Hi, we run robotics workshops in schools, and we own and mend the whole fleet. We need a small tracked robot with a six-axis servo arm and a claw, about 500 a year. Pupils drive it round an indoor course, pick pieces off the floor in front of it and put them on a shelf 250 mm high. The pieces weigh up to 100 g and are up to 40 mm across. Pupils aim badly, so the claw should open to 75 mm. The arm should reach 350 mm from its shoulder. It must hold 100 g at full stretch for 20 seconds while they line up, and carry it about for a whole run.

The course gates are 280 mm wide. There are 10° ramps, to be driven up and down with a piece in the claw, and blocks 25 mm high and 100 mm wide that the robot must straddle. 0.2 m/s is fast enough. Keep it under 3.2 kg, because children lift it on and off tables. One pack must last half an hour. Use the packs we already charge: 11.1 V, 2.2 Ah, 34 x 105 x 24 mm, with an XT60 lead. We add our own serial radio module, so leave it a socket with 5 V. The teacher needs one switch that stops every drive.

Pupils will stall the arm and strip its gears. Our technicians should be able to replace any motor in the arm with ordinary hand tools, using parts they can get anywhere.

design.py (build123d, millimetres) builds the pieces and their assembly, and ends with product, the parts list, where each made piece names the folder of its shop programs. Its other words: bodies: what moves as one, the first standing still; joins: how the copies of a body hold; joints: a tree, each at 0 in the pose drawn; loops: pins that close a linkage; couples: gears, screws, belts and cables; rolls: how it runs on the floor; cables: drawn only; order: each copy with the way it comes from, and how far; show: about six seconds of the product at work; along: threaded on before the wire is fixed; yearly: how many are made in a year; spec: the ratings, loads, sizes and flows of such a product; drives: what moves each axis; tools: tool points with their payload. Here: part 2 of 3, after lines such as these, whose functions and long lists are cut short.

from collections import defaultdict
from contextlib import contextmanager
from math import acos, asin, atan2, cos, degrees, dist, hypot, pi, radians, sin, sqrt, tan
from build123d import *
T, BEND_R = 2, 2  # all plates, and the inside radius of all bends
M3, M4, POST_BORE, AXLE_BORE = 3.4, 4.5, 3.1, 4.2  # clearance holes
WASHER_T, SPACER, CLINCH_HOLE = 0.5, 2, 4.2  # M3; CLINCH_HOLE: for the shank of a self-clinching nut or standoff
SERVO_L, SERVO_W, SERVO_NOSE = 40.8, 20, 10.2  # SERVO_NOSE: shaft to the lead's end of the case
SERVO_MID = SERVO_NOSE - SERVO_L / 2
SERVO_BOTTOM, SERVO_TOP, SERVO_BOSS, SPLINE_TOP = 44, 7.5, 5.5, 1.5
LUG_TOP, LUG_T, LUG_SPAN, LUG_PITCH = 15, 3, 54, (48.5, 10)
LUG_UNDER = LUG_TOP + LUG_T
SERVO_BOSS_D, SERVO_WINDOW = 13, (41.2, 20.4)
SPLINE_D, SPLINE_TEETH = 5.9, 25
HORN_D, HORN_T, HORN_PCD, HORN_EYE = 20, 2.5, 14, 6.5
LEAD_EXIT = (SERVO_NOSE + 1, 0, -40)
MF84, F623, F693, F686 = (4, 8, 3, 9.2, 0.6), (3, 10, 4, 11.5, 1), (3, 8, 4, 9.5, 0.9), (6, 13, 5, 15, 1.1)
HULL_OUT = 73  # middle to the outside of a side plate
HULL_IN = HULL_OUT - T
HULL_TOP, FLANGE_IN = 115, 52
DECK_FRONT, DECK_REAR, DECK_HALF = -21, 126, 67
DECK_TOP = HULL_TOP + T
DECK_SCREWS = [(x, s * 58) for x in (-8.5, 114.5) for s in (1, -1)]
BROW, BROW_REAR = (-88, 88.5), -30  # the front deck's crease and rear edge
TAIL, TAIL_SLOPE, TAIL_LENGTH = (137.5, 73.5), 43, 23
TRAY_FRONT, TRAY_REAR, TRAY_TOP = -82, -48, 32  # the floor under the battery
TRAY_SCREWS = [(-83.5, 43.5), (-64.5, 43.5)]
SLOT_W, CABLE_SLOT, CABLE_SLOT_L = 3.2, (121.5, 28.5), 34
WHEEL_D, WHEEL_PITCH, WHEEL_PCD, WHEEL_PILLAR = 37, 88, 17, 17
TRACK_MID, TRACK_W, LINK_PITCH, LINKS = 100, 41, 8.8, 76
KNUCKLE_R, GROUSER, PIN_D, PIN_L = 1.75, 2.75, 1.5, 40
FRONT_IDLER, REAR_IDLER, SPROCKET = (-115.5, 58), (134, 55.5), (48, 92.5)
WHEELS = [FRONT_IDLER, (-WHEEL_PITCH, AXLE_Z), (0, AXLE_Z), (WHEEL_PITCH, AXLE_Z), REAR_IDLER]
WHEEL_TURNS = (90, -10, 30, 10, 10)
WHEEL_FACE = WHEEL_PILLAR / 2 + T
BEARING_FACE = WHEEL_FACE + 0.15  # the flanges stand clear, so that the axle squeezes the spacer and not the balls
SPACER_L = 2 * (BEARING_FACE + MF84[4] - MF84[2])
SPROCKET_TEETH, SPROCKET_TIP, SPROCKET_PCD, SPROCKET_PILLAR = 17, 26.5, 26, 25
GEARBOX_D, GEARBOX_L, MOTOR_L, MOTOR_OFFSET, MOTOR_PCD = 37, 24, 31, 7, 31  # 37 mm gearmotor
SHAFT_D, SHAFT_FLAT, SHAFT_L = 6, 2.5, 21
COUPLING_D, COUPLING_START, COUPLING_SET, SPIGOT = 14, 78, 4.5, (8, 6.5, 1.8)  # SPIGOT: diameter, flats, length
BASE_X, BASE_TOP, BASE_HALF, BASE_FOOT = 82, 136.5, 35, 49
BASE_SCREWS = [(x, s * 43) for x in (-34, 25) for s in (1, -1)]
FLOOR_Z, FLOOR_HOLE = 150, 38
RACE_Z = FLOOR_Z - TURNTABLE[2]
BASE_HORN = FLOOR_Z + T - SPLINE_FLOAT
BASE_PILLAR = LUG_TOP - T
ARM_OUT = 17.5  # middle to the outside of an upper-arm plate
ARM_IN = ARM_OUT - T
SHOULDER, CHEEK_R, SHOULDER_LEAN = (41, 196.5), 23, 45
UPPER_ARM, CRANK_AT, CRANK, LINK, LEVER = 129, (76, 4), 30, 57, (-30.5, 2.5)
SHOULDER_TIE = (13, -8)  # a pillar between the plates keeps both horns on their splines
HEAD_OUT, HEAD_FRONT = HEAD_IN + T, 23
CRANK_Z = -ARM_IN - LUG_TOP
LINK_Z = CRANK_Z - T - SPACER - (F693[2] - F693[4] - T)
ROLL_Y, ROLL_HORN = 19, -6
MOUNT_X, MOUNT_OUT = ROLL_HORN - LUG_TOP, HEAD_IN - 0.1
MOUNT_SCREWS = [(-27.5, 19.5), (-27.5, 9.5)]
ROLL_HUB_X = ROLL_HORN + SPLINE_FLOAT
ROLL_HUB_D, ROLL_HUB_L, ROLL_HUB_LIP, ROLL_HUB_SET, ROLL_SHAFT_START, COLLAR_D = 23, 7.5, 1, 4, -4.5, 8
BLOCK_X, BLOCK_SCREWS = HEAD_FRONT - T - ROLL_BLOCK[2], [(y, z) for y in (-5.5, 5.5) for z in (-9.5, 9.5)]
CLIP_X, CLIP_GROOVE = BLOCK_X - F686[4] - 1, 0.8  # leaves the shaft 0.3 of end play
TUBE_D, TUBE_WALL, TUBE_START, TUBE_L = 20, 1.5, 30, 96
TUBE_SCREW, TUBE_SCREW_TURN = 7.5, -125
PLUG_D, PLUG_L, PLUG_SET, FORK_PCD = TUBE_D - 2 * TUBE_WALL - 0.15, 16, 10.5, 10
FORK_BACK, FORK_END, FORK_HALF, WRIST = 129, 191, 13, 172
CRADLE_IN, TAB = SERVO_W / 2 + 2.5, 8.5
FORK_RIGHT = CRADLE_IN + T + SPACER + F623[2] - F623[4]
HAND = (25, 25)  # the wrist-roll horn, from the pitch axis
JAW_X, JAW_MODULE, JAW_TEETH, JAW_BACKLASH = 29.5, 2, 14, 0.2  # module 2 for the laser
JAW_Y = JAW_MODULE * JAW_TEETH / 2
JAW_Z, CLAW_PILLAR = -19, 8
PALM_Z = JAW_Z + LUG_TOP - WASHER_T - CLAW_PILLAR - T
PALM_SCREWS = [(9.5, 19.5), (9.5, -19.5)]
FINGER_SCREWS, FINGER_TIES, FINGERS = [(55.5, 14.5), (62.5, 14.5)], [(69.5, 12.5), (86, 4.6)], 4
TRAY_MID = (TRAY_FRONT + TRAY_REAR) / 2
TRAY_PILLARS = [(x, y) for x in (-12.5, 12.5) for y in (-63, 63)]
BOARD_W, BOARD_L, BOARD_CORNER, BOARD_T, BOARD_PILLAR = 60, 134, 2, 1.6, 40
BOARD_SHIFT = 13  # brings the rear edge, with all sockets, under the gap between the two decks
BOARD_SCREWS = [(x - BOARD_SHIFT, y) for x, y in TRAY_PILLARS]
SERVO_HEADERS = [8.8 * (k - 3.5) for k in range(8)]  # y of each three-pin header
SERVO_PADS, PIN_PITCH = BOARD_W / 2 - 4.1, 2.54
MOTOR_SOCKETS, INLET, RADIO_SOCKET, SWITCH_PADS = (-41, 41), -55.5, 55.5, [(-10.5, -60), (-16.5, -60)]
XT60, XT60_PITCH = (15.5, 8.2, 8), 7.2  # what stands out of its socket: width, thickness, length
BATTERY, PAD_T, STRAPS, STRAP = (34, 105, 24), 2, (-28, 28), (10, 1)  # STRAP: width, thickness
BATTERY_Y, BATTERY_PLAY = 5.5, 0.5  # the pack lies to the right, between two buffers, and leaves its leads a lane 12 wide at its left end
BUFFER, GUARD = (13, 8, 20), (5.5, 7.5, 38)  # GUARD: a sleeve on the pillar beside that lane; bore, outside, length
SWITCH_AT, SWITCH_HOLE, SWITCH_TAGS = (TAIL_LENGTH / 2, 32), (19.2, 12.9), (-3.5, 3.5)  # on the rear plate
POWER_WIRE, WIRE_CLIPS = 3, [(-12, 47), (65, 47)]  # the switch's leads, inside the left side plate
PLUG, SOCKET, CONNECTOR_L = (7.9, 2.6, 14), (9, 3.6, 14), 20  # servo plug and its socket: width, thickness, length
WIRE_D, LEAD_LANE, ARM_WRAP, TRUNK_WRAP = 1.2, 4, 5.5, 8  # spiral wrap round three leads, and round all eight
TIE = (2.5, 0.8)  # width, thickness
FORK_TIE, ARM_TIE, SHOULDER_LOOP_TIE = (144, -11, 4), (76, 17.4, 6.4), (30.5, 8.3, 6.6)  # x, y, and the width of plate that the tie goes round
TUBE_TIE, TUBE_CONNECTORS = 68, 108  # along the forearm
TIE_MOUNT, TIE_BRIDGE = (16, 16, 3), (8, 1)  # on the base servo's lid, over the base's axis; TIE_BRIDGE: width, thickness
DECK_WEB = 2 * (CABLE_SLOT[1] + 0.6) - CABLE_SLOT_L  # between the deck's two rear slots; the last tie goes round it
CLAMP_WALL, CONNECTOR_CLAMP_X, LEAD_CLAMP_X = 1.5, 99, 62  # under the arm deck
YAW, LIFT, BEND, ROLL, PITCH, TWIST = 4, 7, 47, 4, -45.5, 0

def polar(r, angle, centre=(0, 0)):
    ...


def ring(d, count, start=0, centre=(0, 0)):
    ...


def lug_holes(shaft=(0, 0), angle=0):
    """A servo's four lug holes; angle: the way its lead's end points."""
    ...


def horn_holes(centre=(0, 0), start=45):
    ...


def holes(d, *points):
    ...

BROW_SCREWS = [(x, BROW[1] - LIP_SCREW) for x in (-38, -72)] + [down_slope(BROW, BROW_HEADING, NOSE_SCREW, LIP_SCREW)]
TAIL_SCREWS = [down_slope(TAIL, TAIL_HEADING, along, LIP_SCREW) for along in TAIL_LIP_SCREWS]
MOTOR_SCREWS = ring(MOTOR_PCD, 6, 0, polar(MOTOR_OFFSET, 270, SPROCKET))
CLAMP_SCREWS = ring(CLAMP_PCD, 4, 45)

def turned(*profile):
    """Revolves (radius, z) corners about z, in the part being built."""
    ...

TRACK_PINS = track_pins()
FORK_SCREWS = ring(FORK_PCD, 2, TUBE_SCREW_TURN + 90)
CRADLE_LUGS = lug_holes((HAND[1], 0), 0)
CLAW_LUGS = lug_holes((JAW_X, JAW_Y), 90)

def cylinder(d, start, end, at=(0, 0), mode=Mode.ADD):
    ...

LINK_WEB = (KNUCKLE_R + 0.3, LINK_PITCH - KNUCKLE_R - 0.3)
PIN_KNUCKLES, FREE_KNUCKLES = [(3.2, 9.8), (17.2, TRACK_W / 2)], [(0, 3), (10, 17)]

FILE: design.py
def track_link():
    """With its pin, along z; the next link's pin passes one pitch on. The tread faces +y."""
    web_top, lane = 0.5, SPROCKET_PILLAR / 2 + T / 2
    with BuildPart() as link:
        with BuildSketch():
            Polygon((LINK_WEB[0], -KNUCKLE_R), (LINK_WEB[1], -KNUCKLE_R), (LINK_WEB[1], web_top), (LINK_WEB[1] - 0.3, GROUSER), (5.3, GROUSER), (5, web_top), (LINK_WEB[0], web_top), align=None)
        extrude(amount=TRACK_W / 2)
        for x, edge, spans in ((0, LINK_WEB[0], PIN_KNUCKLES), (LINK_PITCH, LINK_WEB[1], FREE_KNUCKLES)):
            for start, end in spans:
                with BuildSketch(Plane.XY.offset(start)):
                    Polygon((x, -KNUCKLE_R), (edge, -KNUCKLE_R), (edge, web_top), (x, web_top), align=None)
                    with Locations((x, 0)):
                        Circle(KNUCKLE_R)
                extrude(amount=end - start)
        with BuildSketch(Plane.XY.offset(lane - 1.7)):  # window for a sprocket tooth
            Rectangle(LINK_PITCH, 2 * GROUSER + 1, align=(Align.MIN, Align.CENTER))
            holes(2 * KNUCKLE_R, (LINK_PITCH, 0))
        extrude(amount=3.4, mode=Mode.SUBTRACT)
        for z in (2, 5.8, 9.6, 17.8):  # tread ribs
            with BuildSketch(Plane.ZX.offset(web_top)):
                Polygon((z + 0.4, 2.3), (z + 1.5, 2.3), (z + 0.4, 5.6), (z - 0.7, 5.6), align=None)
            extrude(amount=1.6, taper=3)
        with BuildSketch(Plane.ZX.offset(-KNUCKLE_R)):  # guide horn, which runs inside a wheel disc
            with Locations((WHEEL_PILLAR / 2 - 1.5, LINK_PITCH / 2)):
                Rectangle(2.4, 4.4)
        with BuildSketch(Plane.ZX.offset(-KNUCKLE_R - 4.5)):
            with Locations((WHEEL_PILLAR / 2 - 1.6, LINK_PITCH / 2)):
                Rectangle(1.6, 2)
        loft()
        mirror(about=Plane.XY)
        Cylinder(PIN_D / 2, TRACK_W, mode=Mode.SUBTRACT)
        Cylinder(PIN_D / 2, PIN_L)
    return link.part


def make_track():
    """The closed chain of links, as it lies round sprocket and wheels."""
    link = track_link()
    with BuildPart() as track:
        with Locations(*[Location(a, degrees(atan2(b[1] - a[1], b[0] - a[0]))) for a, b in zip(TRACK_PINS, TRACK_PINS[1:] + TRACK_PINS[:1])]):
            add(link)
    return track.part


def make_inner_race(d, outside, width, flange=0, flange_t=0):
    """z = 0 is the underside of a flanged bearing's flange, or the top of a plain one."""
    with BuildPart() as race:
        cylinder(d + 0.35 * (outside - d), flange_t - width, flange_t)
        cylinder(d, flange_t - width, flange_t, mode=Mode.SUBTRACT)
    return race.part


def make_outer_race(d, outside, width, flange=0, flange_t=0):
    """With the balls and their shields."""
    shield, rim, r, low = (d + 0.35 * (outside - d)) / 2 + 0.05, (d + 0.82 * (outside - d)) / 2, outside / 2, flange_t - width
    lip = [(r, 0), (flange / 2, 0), (flange / 2, flange_t)] if flange else [(r, 0)]
    with BuildPart() as race:
        turned((shield, low + 0.3), (rim, low + 0.3), (rim, low), (r, low), *lip, (rim, flange_t), (rim, flange_t - 0.3), (shield, flange_t - 0.3))
    return race.part


SERVO_SCREWS = [(SERVO_MID + e * 18.2, s * 7.8) for e in (1, -1) for s in (1, -1)]


def make_servo_case():
    """z = 0 is the face of its horn; the lead leaves toward +x."""
    tail = SERVO_NOSE - SERVO_L
    with BuildPart() as case:
        with BuildSketch(Plane.XY.offset(-SERVO_BOTTOM)):
            with Locations((SERVO_MID, 0)):
                RectangleRounded(SERVO_L, SERVO_W, 1.5)
        extrude(amount=SERVO_BOTTOM - SERVO_TOP)
        with BuildSketch(Plane.XZ):  # the gear cover slopes down at its far end
            Polygon((tail, -SERVO_TOP - 3), (tail + 6, -SERVO_TOP), (tail, -SERVO_TOP), align=None)
        extrude(amount=SERVO_W, both=True, mode=Mode.SUBTRACT)
        for z in (-38.5, -22):  # seams of lid, body and gear cover
            with BuildSketch(Plane.XY.offset(z)):
                with Locations((SERVO_MID, 0)):
                    Rectangle(SERVO_L + 1, SERVO_W + 1)
                    RectangleRounded(SERVO_L - 0.5, SERVO_W - 0.5, 1.25, mode=Mode.SUBTRACT)
            extrude(amount=0.3, mode=Mode.SUBTRACT)
        with BuildSketch(Plane.XY.offset(-LUG_UNDER)):
            with Locations((SERVO_MID, 0)):
                RectangleRounded(LUG_SPAN, SERVO_W - 1.5, 1.5)
            holes(M4, *lug_holes())
        extrude(amount=LUG_T)
        cylinder(18, -SERVO_TOP, 0.5 - SERVO_TOP)
        cylinder(SERVO_BOSS_D, -SERVO_TOP, -SERVO_BOSS)
        with Locations((-17, 0, -SERVO_TOP)):  # the label's panel
            Box(13, 16, 1)
        with Locations((SERVO_NOSE, 0, LEAD_EXIT[2])):  # grommet
            Box(2 * (LEAD_EXIT[0] - SERVO_NOSE), 5.6, 3.6)
        cylinder(SPLINE_D + 0.1, -12, 0, mode=Mode.SUBTRACT)
        for at in SERVO_SCREWS:
            cylinder(3.4, -SERVO_BOTTOM, 1.5 - SERVO_BOTTOM, at, Mode.SUBTRACT)
    return case.part


def make_servo_screw():
    with BuildPart() as screw:
        cylinder(3.3, 0, 1.5)
        for turn in (0, 90):
            Box(2, 0.5, 1.4, rotation=(0, 0, turn), mode=Mode.SUBTRACT)
    return screw.part


def spline(play):
    return Polygon(*[polar(SPLINE_D / 2 - 0.3 * (k % 2) + play, k * 180 / SPLINE_TEETH) for k in range(2 * SPLINE_TEETH)], align=None)


def make_servo_output():
    with BuildPart() as output:
        cylinder(SPLINE_D, -12, -SERVO_BOSS)
        with BuildSketch(Plane.XY.offset(-SERVO_BOSS)):
            spline(-0.02)
        extrude(amount=SERVO_BOSS - SPLINE_TOP)
        cylinder(3, -8, 0, mode=Mode.SUBTRACT)
    return output.part


def make_horn():
    with BuildPart() as horn:
        cylinder(HORN_D, -HORN_T, 0)
        cylinder(9, -5, 0)
        with BuildSketch(Plane.XY.offset(-5)):
            spline(0)
        extrude(amount=5 - SPLINE_TOP, mode=Mode.SUBTRACT)
        cylinder(3.2, -5, 0, mode=Mode.SUBTRACT)
        for at in horn_holes():
            cylinder(3, -HORN_T, 0, at, Mode.SUBTRACT)
    return horn.part


GEARBOX_AT = (0, -MOTOR_OFFSET)
GEARBOX_HOLES = ring(MOTOR_PCD, 6, 0, GEARBOX_AT)
MOTOR_BACK = -GEARBOX_L - MOTOR_L


def make_gearmotor():
    with BuildPart() as motor:
        cylinder(GEARBOX_D, -GEARBOX_L, 0, GEARBOX_AT)
        cylinder(34, MOTOR_BACK, -GEARBOX_L, GEARBOX_AT)
        cylinder(10, MOTOR_BACK - 2.5, MOTOR_BACK, GEARBOX_AT)
        with Locations(*[(x, -MOTOR_OFFSET, MOTOR_BACK) for x in (-13, 13)]):  # solder tags
            Box(0.5, 2.8, 8)
        cylinder(12, 0, 6)
        cylinder(SHAFT_D + 0.05, -6, 6, mode=Mode.SUBTRACT)
        for at in GEARBOX_HOLES:
            cylinder(3, -5, 0, at, Mode.SUBTRACT)
    return motor.part


def make_gearmotor_shaft():
    with BuildPart() as shaft:
        cylinder(SHAFT_D - 0.03, -6, SHAFT_L)
        with Locations((SHAFT_FLAT, 0, 7)):
            Box(1, SHAFT_D, SHAFT_L, align=(Align.MIN, Align.CENTER, Align.MIN), mode=Mode.SUBTRACT)
    return shaft.part


def make_battery():
    with BuildPart() as battery:
        with BuildSketch(Plane.XZ):
            RectangleRounded(BATTERY[0], BATTERY[2], 2, align=(Align.CENTER, Align.MIN))
        extrude(amount=BATTERY[1] / 2, both=True)
    return battery.part


def make_battery_strap():  # round the battery and the tray's floor
    stack = BATTERY[2] + PAD_T + T
    with BuildPart() as strap:
        with BuildSketch(Plane.XZ):
            with Locations((0, -stack / 2)):
                RectangleRounded(BATTERY[0] + 2 * STRAP[1], stack + 2 * STRAP[1], STRAP[1])
                Rectangle(BATTERY[0], stack, mode=Mode.SUBTRACT)
        extrude(amount=STRAP[0] / 2, both=True)
    return strap.part


def make_battery_pad():
    with BuildPart() as pad:
        Box(*BATTERY[:2], PAD_T, align=(Align.CENTER, Align.CENTER, Align.MIN))
    return pad.part


def make_battery_buffer():
    with BuildPart() as buffer:
        Box(*BUFFER, align=(Align.CENTER, Align.CENTER, Align.MIN))
    return buffer.part


def make_lead_clamp(width, d):  # its lid is snapped shut on leads that lie side by side
    with BuildPart() as clamp:
        Box(12, width + 4, 2 * CLAMP_WALL + d, align=(Align.CENTER, Align.CENTER, Align.MIN))
        with Locations((0, 0, CLAMP_WALL + d / 2)):
            Box(12, width, d, mode=Mode.SUBTRACT)
    return clamp.part


def make_cable_tie(*layers):
    """Drawn tight round layers that lie on each other from z = 0 up, each (width, thickness), or a diameter."""
    with BuildSketch() as held:
        top, rims = 0, []
        for layer in layers:
            shape = Rectangle(*layer, mode=Mode.PRIVATE) if isinstance(layer, tuple) else Circle(layer / 2, mode=Mode.PRIVATE)
            depth = shape.bounding_box().size.Y
            rims += shape.moved(Pos(0, top + depth / 2)).edges()
            top += depth
        make_hull(rims)
    with BuildPart() as tie:
        with BuildSketch(Plane.YZ):
            add(held.sketch)
            offset(amount=TIE[1])
            with Locations((0, top + 0.2)):  # its lock
                Rectangle(4.5, 3.2, align=(Align.CENTER, Align.MIN))
            add(held.sketch, mode=Mode.SUBTRACT)
        extrude(amount=TIE[0] / 2, both=True)
    return tie.part


def make_tie_mount():
    with BuildPart() as mount:
        Box(*TIE_MOUNT, align=(Align.CENTER, Align.CENTER, Align.MIN))
        with BuildSketch(Plane.YZ):  # the tie's way under the bridge
            with Locations((0, TIE_MOUNT[2])):
                Rectangle(TIE_BRIDGE[0] + 4, TIE_BRIDGE[1] + 1, align=(Align.CENTER, Align.MAX))
                Rectangle(*TIE_BRIDGE, align=(Align.CENTER, Align.MAX), mode=Mode.SUBTRACT)
        extrude(amount=TIE[0] / 2 + 0.25, both=True, mode=Mode.SUBTRACT)
    return mount.part


def make_main_switch():
    with BuildPart() as switch:
        Box(19, 12.7, 11, align=(Align.CENTER, Align.CENTER, Align.MAX))
        Box(21, 15, 2, align=(Align.CENTER, Align.CENTER, Align.MIN))
        with BuildSketch(Plane.XZ):
            Polygon((-8.3, 2), (8.3, 2), (8.3, 5), (0, 3.1), (-8.3, 3.1), align=None)
        extrude(amount=5, both=True)
        for end in (1, -1):  # sprung arms, whose barbs catch behind the plate
            with BuildSketch(Plane.XZ):
                Polygon((end * 9.4, -9), (end * 10.1, -T), (end * 9.4, -T), align=None)
            extrude(amount=2.5, both=True)
            with BuildSketch(Plane.XZ):
                Polygon((end * 7.9, -9), (end * 8.7, -9), (end * 8.7, -0.5), (end * 9.5, -0.5), (end * 9.5, 0), (end * 7.9, 0), align=None)
            extrude(amount=SWITCH_HOLE[1] / 2, both=True, mode=Mode.SUBTRACT)
        with Locations(*[(x, 0, -14) for x in SWITCH_TAGS]):
            Box(0.8, 4.8, 6)
    return switch.part


def make_battery_plug():  # XT60; the wires enter at z = 0
    with BuildPart() as plug:
        Box(*XT60, align=(Align.CENTER, Align.CENTER, Align.MIN))
        chamfer(plug.edges().filter_by(Axis.Z).group_by(Axis.X)[-1], 2.5)  # the key
    return plug.part


def make_servo_plug():
    """Three ways at 2.54 mm; the wires enter at z = 0."""
    with BuildPart() as plug:
        Box(*PLUG, align=(Align.CENTER, Align.CENTER, Align.MIN))
        chamfer(plug.edges().filter_by(Axis.Z).group_by(Axis.Y)[0], 0.6)  # the key
        with Locations((0, 0, PLUG[2])), GridLocations(PIN_PITCH, 0, 3, 1):
            Box(1, 1, 13, mode=Mode.SUBTRACT)
            with Locations((0, PLUG[1] / 2, -3.5)):
                Box(1.6, 1, 3, mode=Mode.SUBTRACT)
    return plug.part


def make_lead_connector():
    """A servo's plug in the socket of its extension, whose two hooks catch behind the plug."""
    with BuildPart() as connector:
        add(make_servo_plug())
        with Locations((0, 0, CONNECTOR_L)):
            Box(*SOCKET, align=(Align.CENTER, Align.CENTER, Align.MAX))
        with BuildSketch(Plane.XZ):
            flank, outside, mouth = PLUG[0] / 2, SOCKET[0] / 2, CONNECTOR_L - SOCKET[2]
            Polygon((outside, mouth), (flank, mouth), (flank, 0), (flank - 0.6, 0), (flank, -1.2), (outside, -1.2), align=None)
            mirror(about=Plane.YZ)
        extrude(amount=0.7, both=True)
    return connector.part


# ---------------------------------------------------------------- frames of the links
SIDE = Plane.XZ.location  # x, height, and z toward the left side
ON_TRAY = Pos(TRAY_MID, 0, TRAY_TOP)
ON_BATTERY = ON_TRAY * Pos(0, BATTERY_Y)
ON_BOARD = ON_TRAY * Pos(BOARD_SHIFT, 0, BOARD_PILLAR)
ON_TAIL = Pos(TAIL[0], 0, TAIL[1]) * Rot(0, TAIL_SLOPE, 0)
ON_SWITCH = ON_TAIL * Pos(*SWITCH_AT) * Rot(0, 0, 90)
ON_BASE = Pos(BASE_X, 0, 0)
ON_TURNTABLE = ON_BASE * Rot(0, 0, YAW)
ON_TURRET = ON_TURNTABLE * Plane((0, 0, 0), (-1, 0, 0), (0, 1, 0)).location
ON_UPPER_ARM = ON_TURRET * Pos(*SHOULDER) * Rot(0, 0, LIFT)
ON_HEAD = ON_UPPER_ARM * Pos(UPPER_ARM, 0) * Rot(0, 0, -BEND)
ON_FOREARM = ON_HEAD * Pos(0, ROLL_Y) * Rot(ROLL, 0, 0)
ON_WRIST = ON_FOREARM * Pos(WRIST, 0) * Rot(0, 0, PITCH)
ON_HAND = ON_WRIST * Pos(*HAND) * Rot(TWIST, 0, 0)
ALONG = Plane.YZ.location  # turns z onto a link's x; (x, y) then stand for the link's (y, z)


def linkage(bend):
    """The lever's pin and the crank's angle, in the upper arm, at a bend of the elbow."""
    pin = polar(hypot(*LEVER), degrees(atan2(LEVER[1], LEVER[0])) - bend, (UPPER_ARM, 0))
    reach = dist(CRANK_AT, pin)
    return pin, degrees(atan2(pin[1] - CRANK_AT[1], pin[0] - CRANK_AT[0]) + acos((CRANK**2 + reach**2 - LINK**2) / (2 * CRANK * reach)))


LEVER_PIN, CRANK_ANGLE = linkage(BEND)
CRANK_PIN = polar(CRANK, CRANK_ANGLE, CRANK_AT)
ON_CRANK = ON_UPPER_ARM * Pos(*CRANK_AT) * Rot(0, 0, CRANK_ANGLE)
ON_LINK = ON_UPPER_ARM * Pos(*CRANK_PIN) * Rot(0, 0, degrees(atan2(LEVER_PIN[1] - CRANK_PIN[1], LEVER_PIN[0] - CRANK_PIN[0])))


# ---------------------------------------------------------------- copies, in the order in which they go together
PLACES, BODIES, JOINS, ORDER = defaultdict(list), defaultdict(list), [], []
open_groups = [ORDER]
# Every screw passes two threads through a lock nut, or has liquid thread lock; at a servo's lugs this is a cyanoacrylate made for plastics (Loctite 425), not an anaerobic.
# Seating torques, N m, on top of what a lock nut takes to turn: axles, sprockets and set screws 1, the lever post 1.1, turntable clamp 0.25, all others 0.5,
# but at servo lugs 0.25 for M4 and 0.2 for M3. These run free until they seat, and press with 310 N each (14 MPa): a case slips at 6 N m.
LOCKED, LUG_LOCKED = "with thread lock", "with plastic-safe thread lock"


def at(frame, point=(0, 0), z=0, side=1, turn=0):
    """A place in a frame; its z axis points along the frame's for side 1, and against it for -1."""
    return frame * Pos(*point, z) * Rot(0, 0, turn) * Rot(0, 90 - 90 * side, 0)


def spot(frame, *point):
    return list((frame * Pos(*point)).position)


def way(frame, *direction):
    return list((frame * Pos(*direction or (0, 0, 1))).position - frame.position)


def copy(kind, body, place):
    PLACES[kind].append(place)
    BODIES[body].append(name := f"{kind}-{len(PLACES[kind])}")
    return name


def step(names, direction, travel, then=None):
    """then: a second move on the way out, for what has no straight way."""
    way_in = {"path": [[travel * v for v in direction], list(then)]} if then else {"from": direction, "travel": travel}
    open_groups[-1].append({"put": names, **(way_in if open_groups[-1] else {})})
    return names


def put(kind, body, *places, come=(0, 0, 1), travel=40, then=None):
    """Copies that come in together, from the way come in the first one's own axes."""
    return step([copy(kind, body, place) for place in places], way(places[0], *come), travel, then)


def fasten(kind, body, frame, points, z, side=1, turn=0, travel=25, then=None):
    """Screws, nuts, washers or pillars that bear on the plane z of a frame, from one side."""
    return put(kind, body, *[at(frame, point, z, side, turn) for point in points], travel=travel, then=then)


@contextmanager
def group(name, direction, travel):
    """What is built aside, and then brought in as one."""
    open_groups.append([])
    yield
    steps = open_groups.pop()
    open_groups[-1].append({"group": name, "steps": steps})
    step([f"@{name}"], direction, travel)


def bearing(kind, place, seat, body, inner_body, join="press"):
    """All have retaining compound. "press": lightly, on an anvil; "glue": pushed into a slip seat with a finger."""
    races = [copy(f"{kind} outer race", body, place), copy(f"{kind} inner race", inner_body, place)]
    JOINS.append([races[0], seat, join])
    return step(races, way(place), 10)


def clinch(plate, body, frame, points, z, side=1):
    JOINS.extend([nut, plate, "press"] for nut in fasten("Clinch nut M3", body, frame, points, z, side, travel=5))


def standoff(plate, body, place, length=T + SPACER):
    """A pivot's post, clinched in from the far face of its plate."""
    JOINS.append([*put(f"Standoff M3x{length}", body, place, come=(0, 0, -1), travel=8), plate, "press"])


def servo(name, place, body, output_body, output=None):
    """output: the place of its horn, if that is turned against the case. Its 180 degrees are centred on the joint's range before the horn goes on."""
    kind = "Strong servo" if name in STRONG else "Servo"
    DRIVES[name], SERVOS[name] = [copy(f"{kind} case", body, place), copy(f"{kind} output", output_body, output or place)], (body, place)
    step(DRIVES[name] + [copy(f"{kind} lid screw", body, at(place, point, -SERVO_BOTTOM)) for point in SERVO_SCREWS], way(place, 0, 0, -1), 40)


def floating_servo(name, place, body, output_body, output):
    servo(name, place, body, output_body, output)
    fasten("Washer M3", body, place, lug_holes(), -LUG_UNDER, -1, travel=40)
    fasten(f"Screw M3x8 {LUG_LOCKED}", body, place, lug_holes(), -LUG_UNDER - WASHER_T, -1, travel=40)


def horn(place, body):
    put("Horn", body, place, travel=8)
    fasten(f"Horn centre screw {LOCKED}", body, place, [(0, 0)], 0, travel=8)


def set_screw(length, body, frame, z):
    """Bears on a shaft's flat, which faces the frame's x."""
    put(f"Set screw M4x{length} {LOCKED}", body, frame * Pos(SHAFT_FLAT + length, 0, z) * Rot(0, 90, 0), travel=30)


def wheel(name, centre, side, turn):
    hub, face = at(SIDE, centre, side * TRACK_MID, side, turn), WHEEL_PILLAR / 2
    with group(name, way(hub), 60):
        for end in (-1, 1):
            disc, = put("Wheel disc", name, at(hub, z=end * (face + T / 2) - T / 2))
            bearing("Wheel bearing", at(hub, z=end * BEARING_FACE, side=end), disc, name, "hull")
            if end < 0:
                fasten("Pillar M3x17", name, hub, ring(WHEEL_PCD, 3), -face, turn=30)
                put("Wheel spacer", "hull", at(hub, z=-SPACER_L / 2))
            fasten(f"Screw M3x6 {LOCKED}", name, hub, ring(WHEEL_PCD, 3), end * WHEEL_FACE, end)
        fasten("Screw M4x50", "hull", hub, [(0, 0)], BEARING_FACE + MF84[4], travel=55)
        put("Axle sleeve", "hull", at(SIDE, centre, side * HULL_OUT, side), come=(0, 0, -1))
    fasten("Washer M4" if centre == REAR_IDLER else "Wide washer M4", "hull", SIDE, [centre], side * HULL_IN, -side)
    fasten("Lock nut M4", "hull", SIDE, [centre], side * (HULL_IN - (0.8 if centre == REAR_IDLER else 1)), -side)


def sprocket(name, side):
    hub, half = at(SIDE, SPROCKET, side * TRACK_MID, side), SPROCKET_PILLAR / 2
    coupling = at(SIDE, SPROCKET, side * COUPLING_START, side)
    with group(name, way(hub), 40):
        put("Outer sprocket disc", name, at(SIDE, SPROCKET, side * (TRACK_MID + half + T / 2) - T / 2))
        put("Sprocket coupling", name, coupling, come=(0, 0, -1))
        fasten("Washer M4", name, hub, [(0, 0)], half + T)
        fasten(f"Screw M4x10 {LOCKED}", name, hub, [(0, 0)], half + T + 0.8)
        put("Pillar M3x25", name, *[at(hub, point, -half) for point in ring(SPROCKET_PCD, 3, 30)], come=(0, 0, -1))
        fasten(f"Screw M3x6 {LOCKED}", name, hub, ring(SPROCKET_PCD, 3, 30), half + T)
        put("Inner sprocket disc", name, at(SIDE, SPROCKET, side * (TRACK_MID - half - T / 2) - T / 2), come=(0, 0, -side))
        fasten(f"Screw M3x6 {LOCKED}", name, hub, ring(SPROCKET_PCD, 3, 30), -half - T, -1)
    set_screw(5, name, coupling, COUPLING_SET)


def claw():
    shaft = at(ON_HAND, (JAW_X, JAW_Y), JAW_Z, -1, -90)
    palm, = put("Palm", "hand", at(ON_HAND, z=PALM_Z))
    standoff(palm, "hand", at(ON_HAND, (JAW_X, -JAW_Y), PALM_Z + T, -1), 5)
    fasten("Pillar M3x8", "hand", ON_HAND, CLAW_LUGS, PALM_Z + T, turn=90)
    fasten(f"Button screw M3x5 {LOCKED}", "hand", ON_HAND, CLAW_LUGS, PALM_Z, -1)
    fasten("Washer M3", "hand", ON_HAND, CLAW_LUGS, JAW_Z + LUG_TOP - WASHER_T)
    servo("claw", shaft, "hand", "driven jaw")
    fasten("Washer M3", "hand", ON_HAND, CLAW_LUGS, JAW_Z + LUG_UNDER, travel=40)
    fasten(f"Screw M3x8 {LUG_LOCKED}", "hand", ON_HAND, CLAW_LUGS, JAW_Z + LUG_UNDER + WASHER_T, travel=40)
    horn(shaft, "driven jaw")
    arms = {}
    for body, kind, hand in (("driven jaw", "Driven jaw", 1), ("idle jaw", "Idle jaw", -1)):
        flat = lambda point, z: at(ON_HAND, point, z + T / 2) * Rot(90 - 90 * hand, 0, 0) * Pos(0, 0, -T / 2)
        short, ties = ([(x, hand * y) for x, y in points] for points in (FINGER_SCREWS, FINGER_TIES))
        with group(body, way(ON_HAND, 0, 0, -1), 40):
            arms[hand], = put(kind, body, flat((JAW_X, hand * JAW_Y), JAW_Z - T))
            if hand < 0:
                bearing("Pivot bearing", at(ON_HAND, (JAW_X, -JAW_Y), JAW_Z - T, -1), arms[hand], body, "hand")
                fasten(f"Screw M3x8 {LOCKED}", "hand", ON_HAND, [(JAW_X, -JAW_Y)], JAW_Z - T - F623[4], -1)
            put("Finger", body, flat((0, 0), JAW_Z), come=(0, 0, hand))
            fasten(f"Screw M3x6 {LOCKED}", body, ON_HAND, short, JAW_Z - T, -1)
            fasten("Thin nut M3", body, ON_HAND, short, JAW_Z + T, turn=30)
            fasten("Screw M3x20", body, ON_HAND, ties, JAW_Z, -1)
            for k in range(1, FINGERS):
                fasten("Spacer", body, ON_HAND, ties, JAW_Z + k * (T + SPACER) - SPACER)
                put("Finger", body, flat((0, 0), JAW_Z + k * (T + SPACER)), come=(0, 0, hand))
            fasten("Lock nut M3", body, ON_HAND, ties, JAW_Z + FINGERS * (T + SPACER) - SPACER, turn=-25 * hand)
            if hand < 0:
                fasten("Washer M3", "hand", ON_HAND, [(JAW_X, -JAW_Y)], JAW_Z - T - F623[4] + F623[2])
    fasten(f"Horn screw {LOCKED}", "driven jaw", ON_HAND, horn_holes((JAW_X, JAW_Y)), JAW_Z - T, -1)
    return arms


def lip_nuts(plate, points):
    for side, _ in SIDES:
        clinch(plate, "hull", SIDE, points, side * (HULL_IN - T), -side)


def electrics():
    tray, = put("Cross tray", "hull", ON_TRAY)
    lip_nuts(tray, TRAY_SCREWS)
    fasten("Pillar M3x40", "hull", ON_TRAY, TRAY_PILLARS, 0)
    fasten(f"Button screw M3x6 {LOCKED}", "hull", ON_TRAY, TRAY_PILLARS, -T, -1)
    JOINS.append([*put("Pillar sleeve", "hull", at(ON_TRAY, TRAY_PILLARS[2])), "Pillar M3x40-3", "press"])
    JOINS.append([*put("Battery pad", "hull", ON_BATTERY), tray, "glue"])
    end = BATTERY[1] / 2 + BATTERY_PLAY
    buffers = at(ON_BATTERY, (0, end + BUFFER[1] / 2)), at(ON_BATTERY, (TRAY_PILLARS[0][0], -end - BUFFER[0] / 2), turn=90)
    JOINS.extend([buffer, tray, "glue"] for buffer in put("Battery buffer", "hull", *buffers))
    put("Controller board", "hull", ON_BOARD)
    fasten(f"Button screw M3x6 {LOCKED}", "hull", ON_BOARD, BOARD_SCREWS, BOARD_T)


def battery():  # slides in from behind
    pack, = put("Battery", "hull", at(ON_BATTERY, z=PAD_T), travel=40, come=(1, 0, 0), then=(0, 0, -70))
    for y in STRAPS:
        ORDER.append({"put": [strap := copy("Battery strap", "hull", at(ON_TRAY, (0, y), PAD_T + BATTERY[2]))], "in_place": "wound"})
        JOINS.extend([strap, held, "tie"] for held in (pack, "Cross tray-1"))


def hull():
    lip_nuts(*put("Front deck", "hull", Pos(BROW[0], 0, BROW[1])), BROW_SCREWS)
    for side, name in SIDES:
        face = at(SIDE, SPROCKET, side * HULL_IN, side)
        with group(f"{name} side", way(face), 70):
            plate, = put(f"{name.title()} side plate", "hull", at(SIDE, z=side * HULL_IN))
            clinch(plate, "hull", Pos(), [(x, y) for x, y in DECK_SCREWS if side * y < 0], HULL_TOP - T, -1)
            DRIVES[f"{name} track"] = step([copy("Gearmotor", "hull", face), copy("Gearmotor shaft", f"{name} sprocket", face)], way(face, 0, 0, -1), 40)
            fasten(f"Screw M3x6 {LOCKED}", "hull", SIDE, MOTOR_SCREWS, side * HULL_OUT, side)
            if side > 0:
                JOINS.extend([clip, plate, "glue"] for clip in fasten("Wire clip", "hull", SIDE, WIRE_CLIPS, HULL_IN, -1))
        fasten(f"Screw M3x6 {LOCKED}", "hull", SIDE, BROW_SCREWS, side * HULL_OUT, side)
    tail, = put("Rear plate", "hull", ON_TAIL)
    JOINS.append([*put("Main switch", "hull", ON_SWITCH), tail, "snap"])
    with group("electrics", [0, 0, -1], 80):
        electrics()
    for side, name in SIDES:
        fasten(f"Screw M3x6 {LOCKED}", "hull", SIDE, TRAY_SCREWS, side * HULL_OUT, side)
        fasten("Screw M3x10", "hull", SIDE, TAIL_SCREWS, side * HULL_OUT, side)
        fasten("Lock nut M3", "hull", SIDE, TAIL_SCREWS, side * (HULL_IN - T), -side, -TAIL_SLOPE, travel=6.1, then=(0, 0, -50))
        sprocket(f"{name} sprocket", side)
        for k, (centre, turn) in enumerate(zip(WHEELS, WHEEL_TURNS), 1):
            wheel(f"{name} wheel {k}", centre, side, turn)
            AXLES[f"{name} wheel {k}"] = at(SIDE, centre, side * TRACK_MID)

def turntable():
    race = at(ON_TURNTABLE, z=FLOOR_Z)
    put("Base housing", "hull", at(ON_BASE, z=DECK_TOP))
    with group("turret", [0, 0, 1], 30):
        put("Turret", "turret", ON_TURRET)
        with group("turntable bearing", [0, 0, -1], 20):
            put("Clamp ring", "turret", at(ON_TURNTABLE, z=RACE_Z - T))
            _, inner = step([copy("Turntable bearing outer race", "turret", race), copy("Turntable bearing inner race", "hull", race)], [0, 0, 1], 20)
            JOINS.append([*put("Turntable hub", "hull", at(ON_BASE, z=BASE_TOP), come=(0, 0, -1)), inner, "press"])
        fasten(f"Screw M3x18 {LOCKED}", "turret", ON_TURNTABLE, CLAMP_SCREWS, RACE_Z - T, -1)
        fasten("Pillar M3x13", "turret", ON_TURNTABLE, CLAMP_SCREWS, FLOOR_Z + T)
        put("Clamp disc", "hull", at(ON_BASE, z=FLOOR_Z))
        put("Horn", "hull", at(ON_BASE, z=BASE_HORN, side=-1), come=(0, 0, -1))
    fasten(f"Screw M3x20 {LOCKED}", "hull", ON_BASE, horn_holes(), BASE_TOP - T, -1)


def base_servo():
    put("Base servo plate", "turret", at(ON_TURNTABLE, z=FLOOR_Z + T + BASE_PILLAR), travel=70)
    fasten(f"Screw M3x6 {LOCKED}", "turret", ON_TURNTABLE, CLAMP_SCREWS, FLOOR_Z + T + LUG_TOP)
    floating_servo("base", at(ON_TURNTABLE, z=FLOOR_Z + T, side=-1, turn=180), "turret", "hull", at(ON_BASE, z=FLOOR_Z + T, side=-1))


def lug_bolts(shaft, body, then):
    """Four screws through a servo's lugs and the plate that their tops bear on. then: the way out of the two nuts far from its shaft."""
    fasten(f"Screw M4x10 {LUG_LOCKED}", body, shaft, lug_holes(), -LUG_UNDER, -1, travel=40)
    fasten("Nut M4", body, shaft, lug_holes()[:2], T - LUG_TOP, turn=30, travel=5.1, then=way(shaft, 30, 0, 0))
    fasten("Nut M4", body, shaft, lug_holes()[2:], T - LUG_TOP, turn=30, travel=5.1, then=then)


def upper_arm_plate(side):
    plate, = put("Upper arm plate", "upper arm", at(ON_UPPER_ARM, z=side * (ARM_IN + T / 2) - T / 2))
    standoff(plate, "upper arm", at(ON_UPPER_ARM, (UPPER_ARM, 0), side * ARM_IN, side))
    put("Horn", "upper arm", at(ON_UPPER_ARM, z=side * ARM_OUT, side=-side), come=(0, 0, -1))
    fasten(f"Horn screw {LOCKED}", "upper arm", ON_UPPER_ARM, horn_holes(), side * ARM_IN, -side)


def upper_arm():
    shaft = at(ON_UPPER_ARM, CRANK_AT, CRANK_Z, -1)
    lugs = lug_holes(CRANK_AT, 180)
    high, low = [p for p in lugs if p[1] > CRANK_AT[1]], [p for p in lugs if p[1] < CRANK_AT[1]]
    upper_arm_plate(-1)
    output = at(ON_CRANK, z=CRANK_Z, side=-1, turn=45)
    servo("elbow", shaft, "upper arm", "crank", output)
    fasten(f"Button screw M4x10 {LUG_LOCKED}", "upper arm", ON_UPPER_ARM, lugs, -ARM_OUT, -1)
    fasten("Nut M4", "upper arm", ON_UPPER_ARM, high, LUG_T - ARM_IN, turn=30, travel=40)
    fasten("Pillar M4x28", "upper arm", ON_UPPER_ARM, low, LUG_T - ARM_IN, turn=30, travel=40)
    fasten("Pillar M3x31", "upper arm", ON_UPPER_ARM, [SHOULDER_TIE], -ARM_IN, travel=40)
    with group("right upper arm plate", way(ON_UPPER_ARM), 40):
        upper_arm_plate(1)
    fasten(f"Button screw M4x10 {LUG_LOCKED}", "upper arm", ON_UPPER_ARM, low, ARM_OUT)
    for side in (1, -1):
        fasten(f"Button screw M3x6 {LOCKED}", "upper arm", ON_UPPER_ARM, [SHOULDER_TIE], side * ARM_OUT, side)
    horn(output, "crank")
    with group("crank", way(ON_CRANK, 0, 0, -1), 30):
        standoff(*put("Crank", "crank", at(ON_CRANK, z=CRANK_Z - T)), "crank", at(ON_CRANK, (CRANK, 0), CRANK_Z, -1))
    fasten(f"Horn screw {LOCKED}", "crank", ON_CRANK, horn_holes(start=0), CRANK_Z - T, -1)


def shoulder():
    """The right horn's centre screw locates the arm, and is driven through the left cheek's window. The left horn needs none: it is caught between the two splines."""
    with group("upper arm", way(ON_UPPER_ARM, 1, 0, 0), 80):
        upper_arm()
    for side, name in ((1, "right shoulder"), (-1, "left shoulder")):
        shaft = at(ON_TURRET, SHOULDER, side * ARM_OUT, -side, SHOULDER_LEAN + 90 + 90 * side)
        servo(name, shaft, "turret", "upper arm", at(ON_UPPER_ARM, z=side * ARM_OUT, side=-side))
        lug_bolts(shaft, "turret", way(ON_TURRET, -30, 30, 0))
        if side > 0:
            fasten(f"Horn centre screw {LOCKED}", "upper arm", ON_UPPER_ARM, [(0, 0)], ARM_OUT, -1, travel=8)


def elbow_head():
    axis, turning = at(ON_HEAD * ALONG, (ROLL_Y, 0)), ON_FOREARM * ALONG
    keyed = at(turning, turn=TUBE_SCREW_TURN + 90)
    head, = put("Elbow head", "elbow head", ON_HEAD)
    bearing("Roll bearing", at(axis, z=HEAD_FRONT), head, "elbow head", "forearm")
    shaft, = put("Roll shaft", "forearm", at(keyed, z=ROLL_SHAFT_START))
    put("Roll spacer", "forearm", at(turning, z=HEAD_FRONT + F686[4] - F686[2], side=-1))
    with group("roll bearing block", way(axis, 0, 0, -1), 65):
        block, = put("Roll bearing block", "elbow head", at(axis, z=BLOCK_X))
        bearing("Roll bearing", at(axis, z=BLOCK_X, side=-1), block, "elbow head", "forearm")
    fasten(f"Screw M3x8 {LOCKED}", "elbow head", axis, BLOCK_SCREWS, HEAD_FRONT)
    JOINS.append([*put("Clip", "forearm", at(turning, z=CLIP_X, turn=180), come=(-1, 0, 0)), shaft, "snap"])
    with group("roll coupling", way(axis, 0, 0, -1), 45):
        put("Roll coupling", "forearm", at(keyed, z=ROLL_HUB_X))
        put("Horn", "forearm", at(keyed, z=ROLL_HUB_X), come=(0, 0, -1))
        fasten(f"Screw M3x10 {LOCKED}", "forearm", keyed, horn_holes(), ROLL_HUB_X + ROLL_HUB_L)
    set_screw(6, "forearm", keyed, ROLL_HUB_X + ROLL_HUB_SET)
    with group("roll servo mount", way(ON_HEAD, 0, 1, 0), 40):
        mount, = put("Roll servo mount", "elbow head", ON_HEAD)
        for side in (1, -1):
            clinch(mount, "elbow head", ON_HEAD, MOUNT_SCREWS + [LEVER] * (side < 0), side * (MOUNT_OUT - T), -side)
    for side in (1, -1):
        fasten(f"Screw M3x6 {LOCKED}", "elbow head", ON_HEAD, MOUNT_SCREWS, side * HEAD_OUT, side)
    floating_servo("forearm roll", at(axis, z=ROLL_HORN, turn=180), "elbow head", "forearm", at(keyed, z=ROLL_HORN))
    put("Elbow plug", "forearm", at(turning, z=TUBE_START, turn=TUBE_SCREW_TURN))
    fasten("Wide washer M3", "forearm", turning, [(0, 0)], TUBE_START + PLUG_L)
    fasten(f"Screw M3x8 {LOCKED}", "forearm", turning, [(0, 0)], TUBE_START + PLUG_L + 0.8)
    set_screw(5, "forearm", keyed, TUBE_START + PLUG_SET)
    put("Forearm tube", "forearm", at(turning, z=TUBE_START, turn=TUBE_SCREW_TURN))
    tube_screws(TUBE_START + TUBE_SCREW)
    return head


def tube_screws(x):
    for turn in (0, 180):
        put(f"Screw M3x6 {LOCKED}", "forearm", at(ON_FOREARM * ALONG, z=x, turn=TUBE_SCREW_TURN + turn) * Pos(TUBE_D / 2, 0, 0) * Rot(0, 90, 0))


def wrist():
    pitch_shaft = at(ON_FOREARM, (WRIST, 0), -CRADLE_IN - T)
    pitch_horn, roll_shaft = at(ON_WRIST, z=-CRADLE_IN - T, turn=45), at(ON_WRIST * ALONG, (HAND[1], 0), HAND[0])
    fork, = put("Wrist fork", "forearm", ON_FOREARM)
    put("Wrist plug", "forearm", at(ON_FOREARM * ALONG, z=FORK_BACK, side=-1, turn=TUBE_SCREW_TURN))
    fasten(f"Button screw M3x8 {LOCKED}", "forearm", ON_FOREARM * ALONG, FORK_SCREWS, FORK_BACK + T)
    with group("driven cradle", way(ON_FOREARM, 1, 0, 0), 60):
        put("Driven cradle", "wrist", ON_WRIST)
        put("Horn", "wrist", pitch_horn, come=(0, 0, -1))
        fasten(f"Horn screw {LOCKED}", "wrist", ON_WRIST, horn_holes(start=0), -CRADLE_IN)
    servo("wrist pitch", pitch_shaft, "forearm", "wrist", pitch_horn)
    lug_bolts(pitch_shaft, "forearm", way(ON_FOREARM, 0, -40, 0))
    fasten(f"Horn centre screw {LOCKED}", "wrist", pitch_horn, [(0, 0)], 0, travel=50)
    with group("wrist roll servo", way(ON_WRIST, -1, 0, 0), 70):
        servo("wrist roll", roll_shaft, "wrist", "hand", ON_HAND * ALONG)
        with group("idle cradle", way(ON_WRIST), 40):
            standoff(*put("Idle cradle", "wrist", ON_WRIST), "wrist", at(ON_WRIST, z=CRADLE_IN))
    fasten(f"Screw M3x10 {LUG_LOCKED}", "wrist", ON_WRIST * ALONG, CRADLE_LUGS, HAND[0] - LUG_TOP + T)
    fasten("Nut M3", "wrist", ON_WRIST * ALONG, CRADLE_LUGS, HAND[0] - LUG_UNDER - T, -1, travel=6)
    bearing("Pivot bearing", at(ON_FOREARM, (WRIST, 0), FORK_RIGHT), fork, "forearm", "wrist", "glue")
    fasten(f"Screw M3x8 {LOCKED}", "wrist", ON_WRIST, [(0, 0)], FORK_RIGHT + F623[4])
    horn(ON_HAND * ALONG, "hand")
    put("Claw bracket", "hand", ON_HAND, come=(1, 0, 0))
    fasten(f"Horn screw {LOCKED}", "hand", ON_HAND * ALONG, horn_holes(), T)
    with group("claw", way(ON_HAND, 1, 0, 0), 40):
        arms = claw()
    fasten("Screw M3x10", "hand", ON_HAND, PALM_SCREWS, PALM_Z - T, -1)
    fasten("Lock nut M3", "hand", ON_HAND, PALM_SCREWS, PALM_Z + T, travel=6.5)
    return arms


def elbow_linkage():
    """One screw draws bearing, post, cheek and the mount's flange together with 1.8 kN. The post's foot stays down to 2.2 N m; the stalled servo's 140 N give 2."""
    put("Lever post", "elbow head", at(ON_HEAD, LEVER, -HEAD_OUT, -1))
    with group("elbow link", way(ON_LINK, 0, 0, -1), 30):
        link, = put("Elbow link", "link", at(ON_LINK, z=LINK_Z - T))
        for x, body in ((0, "crank"), (LINK, "elbow head")):
            bearing("Link bearing", at(ON_LINK, (x, 0), LINK_Z - T, -1), link, "link", body)
    for x, body, length in ((0, "crank", 8), (LINK, "elbow head", 22)):
        fasten(f"Screw M3x{length} {LOCKED}", body, ON_LINK, [(x, 0)], LINK_Z - T - F693[4], -1)


DRIVES, SERVOS, AXLES = {}, {}, {}
SIDES = (1, "left"), (-1, "right")
STRONG = "left shoulder", "right shoulder", "elbow"
hull()
with group("arm", [0, 0, 1], 200):
    turntable()
    deck, = put("Arm deck", "hull", Pos(0, 0, HULL_TOP), come=(0, 0, -1))
    for kind, x in (("Lead clamp", LEAD_CLAMP_X), ("Connector clamp", CONNECTOR_CLAMP_X)):
        JOINS.append([*put(kind, "hull", at(Pos(), (x, 0), HULL_TOP, -1)), deck, "glue"])
    fasten("Screw M3x10", "hull", ON_BASE, BASE_SCREWS, DECK_TOP + T, travel=10)
    fasten("Lock nut M3", "hull", ON_BASE, BASE_SCREWS, HULL_TOP, -1)
    shoulder()
    base_servo()
    with group("forearm", way(ON_UPPER_ARM, 1, 0, 0), 80):
        HEAD = elbow_head()
        with group("wrist", way(ON_FOREARM, 1, 0, 0), 40):
            JAWS = wrist()
        tube_screws(TUBE_START + TUBE_L - TUBE_SCREW)
    for side in (1, -1):  # the head passes its posts with 1 mm to spare on each side; the bearings follow from outside
        bearing("Pivot bearing", at(ON_HEAD, z=side * HEAD_OUT, side=side), HEAD, "elbow head", "upper arm", "glue")
        fasten(f"Screw M3x8 {LOCKED}", "upper arm", ON_UPPER_ARM, [(UPPER_ARM, 0)], side * (HEAD_OUT + F623[4]), side)
    elbow_linkage()
fasten("Washer M3", "hull", Pos(), DECK_SCREWS, DECK_TOP)
fasten(f"Screw M3x8 {LOCKED}", "hull", Pos(), DECK_SCREWS, DECK_TOP + WASHER_T)
battery()
TRACKS = {name: copy("Track", "hull", at(SIDE, z=side * TRACK_MID)) for side, name in SIDES}
ORDER.append({"put": list(TRACKS.values()), "in_place": "opened"})


# ---------------------------------------------------------------- leads
# The harness is tied on both sides of each joint's loop, and each loop runs by that joint's axis, so that it is long enough in any pose.
CABLES, CONNECTORS = [], []
LEAD_COLOURS, WRAP = ("#5a2a1c plastic", "#d8261c plastic", "#f39a1e plastic"), "#ecd6d8 plastic"
BACK, UP, RIGHT = (-1, 0, 0), (0, 1, 0), (0, 0, 1)  # in a link


def on(body, frame, *points):
    return [(body, (frame * Pos(*point)).position) for point in points]


def held(body, frame, point, heading=BACK, across=UP):
    """A station whose way is given: the lead runs along its z, and lies along its x."""
    heading = Vector(heading).normalized()
    return [(body, frame * Plane(point, Vector(across) - heading * heading.dot(Vector(across)), heading).location)]


def laid(route):
    """Gives the free points between the held stations their way, with the twist spread evenly."""
    points = [place.position if isinstance(place, Location) else place for _, place in route]
    fixed = [k for k, (_, place) in enumerate(route) if isinstance(place, Location)]
    stations = list(route)
    for first, last in ((a, b) for a, b in zip(fixed, fixed[1:]) if b > a + 1):
        start, end = route[first][1], route[last][1]
        ways = [((points[k] - points[k - 1]).normalized() + (points[k + 1] - points[k]).normalized()).normalized() for k in range(first + 1, last)] + [Vector(way(end))]
        across = [Vector(way(start, 1, 0, 0))]
        for heading in ways:
            across.append((across[-1] - heading * across[-1].dot(heading)).normalized())
        twist = across[-1].get_signed_angle(Vector(way(end, 1, 0, 0)), ways[-1])
        for k in range(1, last - first):
            stations[first + k] = route[first + k][0], Plane(points[first + k], across[k], ways[k - 1]).location * Rot(0, 0, twist * k / (last - first))
    return stations


def lane(stations, across, layer=0):
    """Beside the stations, by so many wires."""
    return [(body, place * Pos(across * WIRE_D, layer * WIRE_D)) for body, place in stations]


def cable(d, finish, stations):
    CABLES.append({"d": d, "finish": finish, "through": [[body, list(place.position), way(place)] for body, place in stations]})


def flat_lead(route, spread):
    """Ground, 6 V and signal side by side; they start spread apart, and end in a plug."""
    first, *between, last = laid(route)
    for k, colour in enumerate(LEAD_COLOURS, -1):
        cable(WIRE_D, colour, lane([first], k * spread / WIRE_D) + lane(between, k) + lane([last], k * PIN_PITCH / WIRE_D))


def wire(d, colour, body, start, points, end):
    """start, end: a point and a heading."""
    ends = [[(body, Plane(point, z_dir=heading).location)] for point, heading in (start, end)]
    cable(d, f"{colour} plastic", laid(ends[0] + points + ends[1]))


# What each tie goes round, from below
TIES = {"Fork cable tie": [(FORK_TIE[2], T), ARM_WRAP], "Connector cable tie": [TUBE_D, (3 * SOCKET[1], SOCKET[0])], "Tube cable tie": [TUBE_D, ARM_WRAP],
        "Arm cable tie": [(ARM_TIE[2], T), SOCKET[:2], ARM_WRAP], "Shoulder cable tie": [(SHOULDER_LOOP_TIE[2], T), (3 * WIRE_D, 5 * WIRE_D)],
        "Turret cable tie": [TIE_BRIDGE, TRUNK_WRAP], "Deck cable tie": [(DECK_WEB, T), TRUNK_WRAP]}
ON_MOUNT = at(ON_TURNTABLE, z=FLOOR_Z + T + SERVO_BOTTOM)
TRUNK_Z, CONNECTOR_Z = HULL_TOP - TRUNK_WRAP / 2, HULL_TOP - CLAMP_WALL - SOCKET[1]

# Wrist roll and pitch: from the three servos to the fork's tie, and on to their connectors on the tube
WRIST_CURL = laid(held("wrist", ON_WRIST, (-12, 69, 11), (-2, 1, 2), RIGHT) + on("wrist", ON_WRIST, (-26, 69, 21), (-30, 57, 31)) + held("wrist", ON_WRIST, (-18, 51, 36), (1, 0, 0.15), RIGHT))
WRIST_LOOP = laid(held("wrist", ON_WRIST, (-5, 49, 38), (1, -0.35, 0.1), RIGHT) + held("wrist", ON_WRIST, (12, 21, 39), (-0.3, -1, -0.2), RIGHT)
                  + held("forearm", ON_FOREARM, (*FORK_TIE[:2], FORK_RIGHT + ARM_WRAP / 2), BACK, RIGHT)
                  + held("forearm", ON_FOREARM, (TUBE_CONNECTORS + 16, -3, 21), (-1, 0.4, -0.4), RIGHT))
# Forearm roll and elbow: from the tube's tie to the upper arm's
ELBOW_LOOP = laid(held("forearm", ON_FOREARM, (TUBE_TIE + 6, 0, (TUBE_D + ARM_WRAP) / 2), BACK, RIGHT)
                  + held("forearm", ON_FOREARM, (TUBE_TIE - 8, 1, 13.5), (-1, 0.2, 0.2), (0, 1, 1))
                  + held("elbow head", ON_HEAD, (13, 13, 43), (-1, -0.8, 0.3)) + held("upper arm", ON_UPPER_ARM, (109, 13, 35), (-1, 0.3, -0.5))
                  + held("upper arm", ON_UPPER_ARM, (*ARM_TIE[:2], ARM_OUT + SOCKET[1] + ARM_WRAP / 2)))
# Over the right plate's edge to the tie inside it, and through the shoulder's axis
OVER_PLATE = held("upper arm", ON_UPPER_ARM, (58, 27, 18), (-1, 0.3, -0.6)) + held("upper arm", ON_UPPER_ARM, (43, 22, 11.5), (-1, -1, -0.1))
SHOULDER_LOOP = laid(held("upper arm", ON_UPPER_ARM, (*SHOULDER_LOOP_TIE[:2], ARM_IN - 2.5 * WIRE_D), (-1, -0.1, 0))
                     + held("upper arm", ON_UPPER_ARM, (8, -2, 5), (-1, 0, -1.3)) + held("turret", ON_TURRET, (30, 201, -9), (-1, 0.1, -0.2)))
# Base: from the tie over its axis, round the back of the deck, to the tie under it
TRUNK = laid([station for x in (-4, TIE_MOUNT[0] / 2) for station in held("turret", ON_MOUNT, (x, 0, TIE_MOUNT[2] + TRUNK_WRAP / 2), (1, 0, 0), RIGHT)]
             + held("hull", Pos(), (150, 0, 135), (0, 0, -1)) + held("hull", Pos(), (DECK_REAR - 1, 0, TRUNK_Z)) + held("hull", Pos(), (CABLE_SLOT[0] - 3, 0, TRUNK_Z)))


def on_tube(layer):
    return held("forearm", ON_FOREARM, (TUBE_CONNECTORS, layer * SOCKET[1], (TUBE_D + SOCKET[0]) / 2), BACK, RIGHT)


def under_deck(side, layer):
    return held("hull", Pos(), (CONNECTOR_CLAMP_X + CONNECTOR_L / 2 - 2, side * (SOCKET[0] + LEAD_LANE) / 2, CONNECTOR_Z + layer * SOCKET[1] / 2))


def through_clamp(layer):
    """Between the four connectors under the deck."""
    return lane([station for end in (1, -1) for station in held("hull", Pos(), (CONNECTOR_CLAMP_X + end * 10, 0, CONNECTOR_Z))], 0, layer)


def from_wrist(loose, layer, trunk_lane, clamp_layer):
    return (loose + lane(WRIST_LOOP, 0, layer), on_tube(layer),
            lane(ELBOW_LOOP + OVER_PLATE + SHOULDER_LOOP, 0, layer) + lane(TRUNK, *trunk_lane) + through_clamp(clamp_layer))


def from_turret(loose, trunk_lane, side, layer):
    return loose + lane(TRUNK, *trunk_lane), under_deck(side, layer), []


# Each servo in the order of the headers: the way of its own lead, its connector, and the way of its extension
LEADS = {
    "base": from_turret(on("turret", ON_TURRET, (-17, 194, 2), (-16, 197, 12), (-2, 199, 15), (12, 199, 14), (16, 200, 6)), (-1.5, -1), -1, -1),
    "left shoulder": from_turret(on("turret", ON_TURRET, (52, 213, -57), (42, 219, -54), (13, 219, -48), (6, 211, -38), (9, 203, -21), (12, 202, -7)), (0, 2), -1, 1),
    "wrist pitch": from_wrist(on("forearm", ON_FOREARM, (191, 10, -54)) + on("wrist", ON_WRIST, (-5, 38, -38), (-13, 51, -12), (-16, 54, 20)), 1, (1.5, 1), 1.5),
    "claw": from_wrist(on("hand", ON_HAND, (23, 45, 17)) + on("wrist", ON_WRIST, (0, 53, 14), (-12, 52, 27)), -1, (1.5, -1), 0.5),
    "right shoulder": from_turret(on("turret", ON_TURRET, (52, 213, 57), (42, 217, 55), (20, 212, 47), (10, 204, 30), (12, 202, 8)), (0, -2), 1, 1),
    "elbow": from_turret(on("upper arm", ON_UPPER_ARM, (48, 6, 9.5)) + lane(SHOULDER_LOOP, 0, 2), (1.5, 0), 1, -1),
    "forearm roll": (on("elbow head", ON_HEAD, (-46, 0, 7), (-45, 0, 25), (-30, 10, 32), (-8, 12, 34), (2, 2, 35)) + on("upper arm", ON_UPPER_ARM, (116, -1, 33), (102, 11, 25)),
                     held("upper arm", ON_UPPER_ARM, (ARM_TIE[0] + 12, ARM_TIE[1], ARM_OUT + SOCKET[1] / 2)),
                     lane(OVER_PLATE + SHOULDER_LOOP, 0, -2) + lane(TRUNK, -1.5) + through_clamp(-1.5)),
    "wrist roll": from_wrist(on("wrist", ON_WRIST, (-13, 46, 0), (-7, 58, 2)) + WRIST_CURL, 0, (-1.5, 1), -0.5),
}


def servo_lead(k, name):
    """The servo's own lead, 300 as sold, and its extension to header k; both are crimped to the length that the furthest pose asks"""
    own, ((body, plug),), onward = LEADS[name]
    servo_body, case = SERVOS[name]
    CONNECTORS.append(put("Lead connector", body, plug, come={"hull": (0, 0, -1), "upper arm": (0, -1, 0), "forearm": (1, 0, 0)}[body], travel=20)[0])
    flat_lead([(servo_body, case * Pos(*LEAD_EXIT) * ALONG), *own, (body, plug)], WIRE_D)
    y, header = LEAD_LANE * (k - 3.5), ON_BOARD * Pos(BOARD_W / 2 + 0.1 + PLUG[2], SERVO_HEADERS[k], BOARD_T + PLUG[1] / 2) * Plane((0, 0, 0), UP, BACK).location
    clamped = [station for end in (1, -1) for station in held("hull", Pos(), (LEAD_CLAMP_X + 7 * end, y, HULL_TOP - CLAMP_WALL - WIRE_D / 2))]
    flat_lead([(body, at(plug, z=CONNECTOR_L)), *onward, *clamped, *on("hull", Pos(), (32, y, 108), (17, (y + SERVO_HEADERS[k]) / 2, 92), (3, SERVO_HEADERS[k], 77)), ("hull", header)], PIN_PITCH)
    return header


def tie(kind, body, place, *tied):
    ORDER.append({"put": [band := copy(kind, body, place)], "in_place": "tied"})
    JOINS.extend([band, piece, "tie"] for piece in tied)


def power_leads():
    edge, mouth = BOARD_W / 2, BOARD_T + 3
    plug = ON_BOARD * Pos(edge + 0.1 + XT60[2], INLET, BOARD_T + XT60[1] / 2) * Plane((0, 0, 0), UP, BACK).location
    put("Battery plug", "hull", plug, come=(0, 0, -1), travel=10, then=(0, 0, -90))
    end, turn = BATTERY_Y - BATTERY[1] / 2, 3 * POWER_WIRE
    for k, colour in ((-1, "red"), (1, "black")):
        x, z, under = TRAY_PILLARS[2][0], 20 + k * 1.75, BOARD_PILLAR - 5
        route = held("hull", ON_TRAY, (x, end - turn, z + 6), (1, -0.1, 0.7)) + held("hull", ON_TRAY, (32, -48 - 2 * k, under), (1, 0.9, 0.1))
        route += held("hull", ON_TRAY, (56, -29 - 1.75 * k, under + 1), (1, 0, 0.2)) + held("hull", ON_TRAY, (67 - 2 * k, -42 + k, under + 7), (0, -1, 0.3), RIGHT)
        wire(POWER_WIRE, colour, "hull", (spot(ON_TRAY, x - turn - 2, end, z), (0, -1, 0.2)), route, (spot(plug, k * XT60_PITCH / 2, 0, 0), BACK))
        pad, low = (SWITCH_PADS[k < 0][0] + BOARD_SHIFT, SWITCH_PADS[k < 0][1]), 11 + k * 1.75
        route = held("hull", ON_TRAY, (*pad, low + 11), (0, 0, -1)) + held("hull", ON_TRAY, (x + k, end - turn, low), (1, 0, 0))
        for clip_x, clip_z in WIRE_CLIPS:
            for mouth_x in (clip_x - 7, clip_x + 7):
                route += held("hull", SIDE, (mouth_x, clip_z + k * POWER_WIRE / 2, HULL_IN - CLAMP_WALL - POWER_WIRE / 2), (1, 0, 0))
        route += on("hull", SIDE, (92 + 2 * k, 54, 54), (110 + 2 * k, 54, 20), (114 + 2 * k, 42, -14))
        wire(POWER_WIRE, "black", "hull", (spot(ON_BOARD, *SWITCH_PADS[k < 0], 0), (0, 0, -1)), route, (spot(ON_SWITCH, SWITCH_TAGS[k < 0], 0, -16), way(ON_SWITCH)))
        for (side, _), y in zip(SIDES, MOTOR_SOCKETS):
            face = at(SIDE, SPROCKET, side * HULL_IN, side)
            route = on("hull", Pos(0, 0, k), (SPROCKET[0] + 13 * k - 7, -side * 5, 82 - 2 * k), (20, -side * 9, 80), (2, 0.85 * y, 82))
            route += on("hull", ON_BOARD, (edge + 12, y + 1.25 * k, mouth + 2), (edge, y + 1.25 * k, mouth))
            wire(1.6, colour, "hull", (spot(face, 13 * k * side, -MOTOR_OFFSET, MOTOR_BACK - 4), way(face, 0, 0, -1)), route, (spot(ON_BOARD, edge - 7, y + 1.25 * k, mouth), BACK))


JOINS.append([*put("Tie mount", "turret", ON_MOUNT), DRIVES["base"][0], "glue"])
put("Servo plug", "hull", *[servo_lead(k, name) for k, name in enumerate(LEADS)], come=(0, 0, -1), travel=30, then=(0, 0, -50))
CONNECTED = {body: [name for name in CONNECTORS if name in BODIES[body]] for body in ("forearm", "upper arm", "hull")}
JOINS.extend([connector, "Connector clamp-1", "clamp"] for connector in CONNECTED["hull"])
tie("Fork cable tie", "forearm", at(ON_FOREARM, FORK_TIE[:2], FORK_RIGHT - T), "Wrist fork-1")
tie("Connector cable tie", "forearm", at(ON_FOREARM, (TUBE_CONNECTORS - 12, 0), -TUBE_D / 2), "Forearm tube-1", *CONNECTED["forearm"])
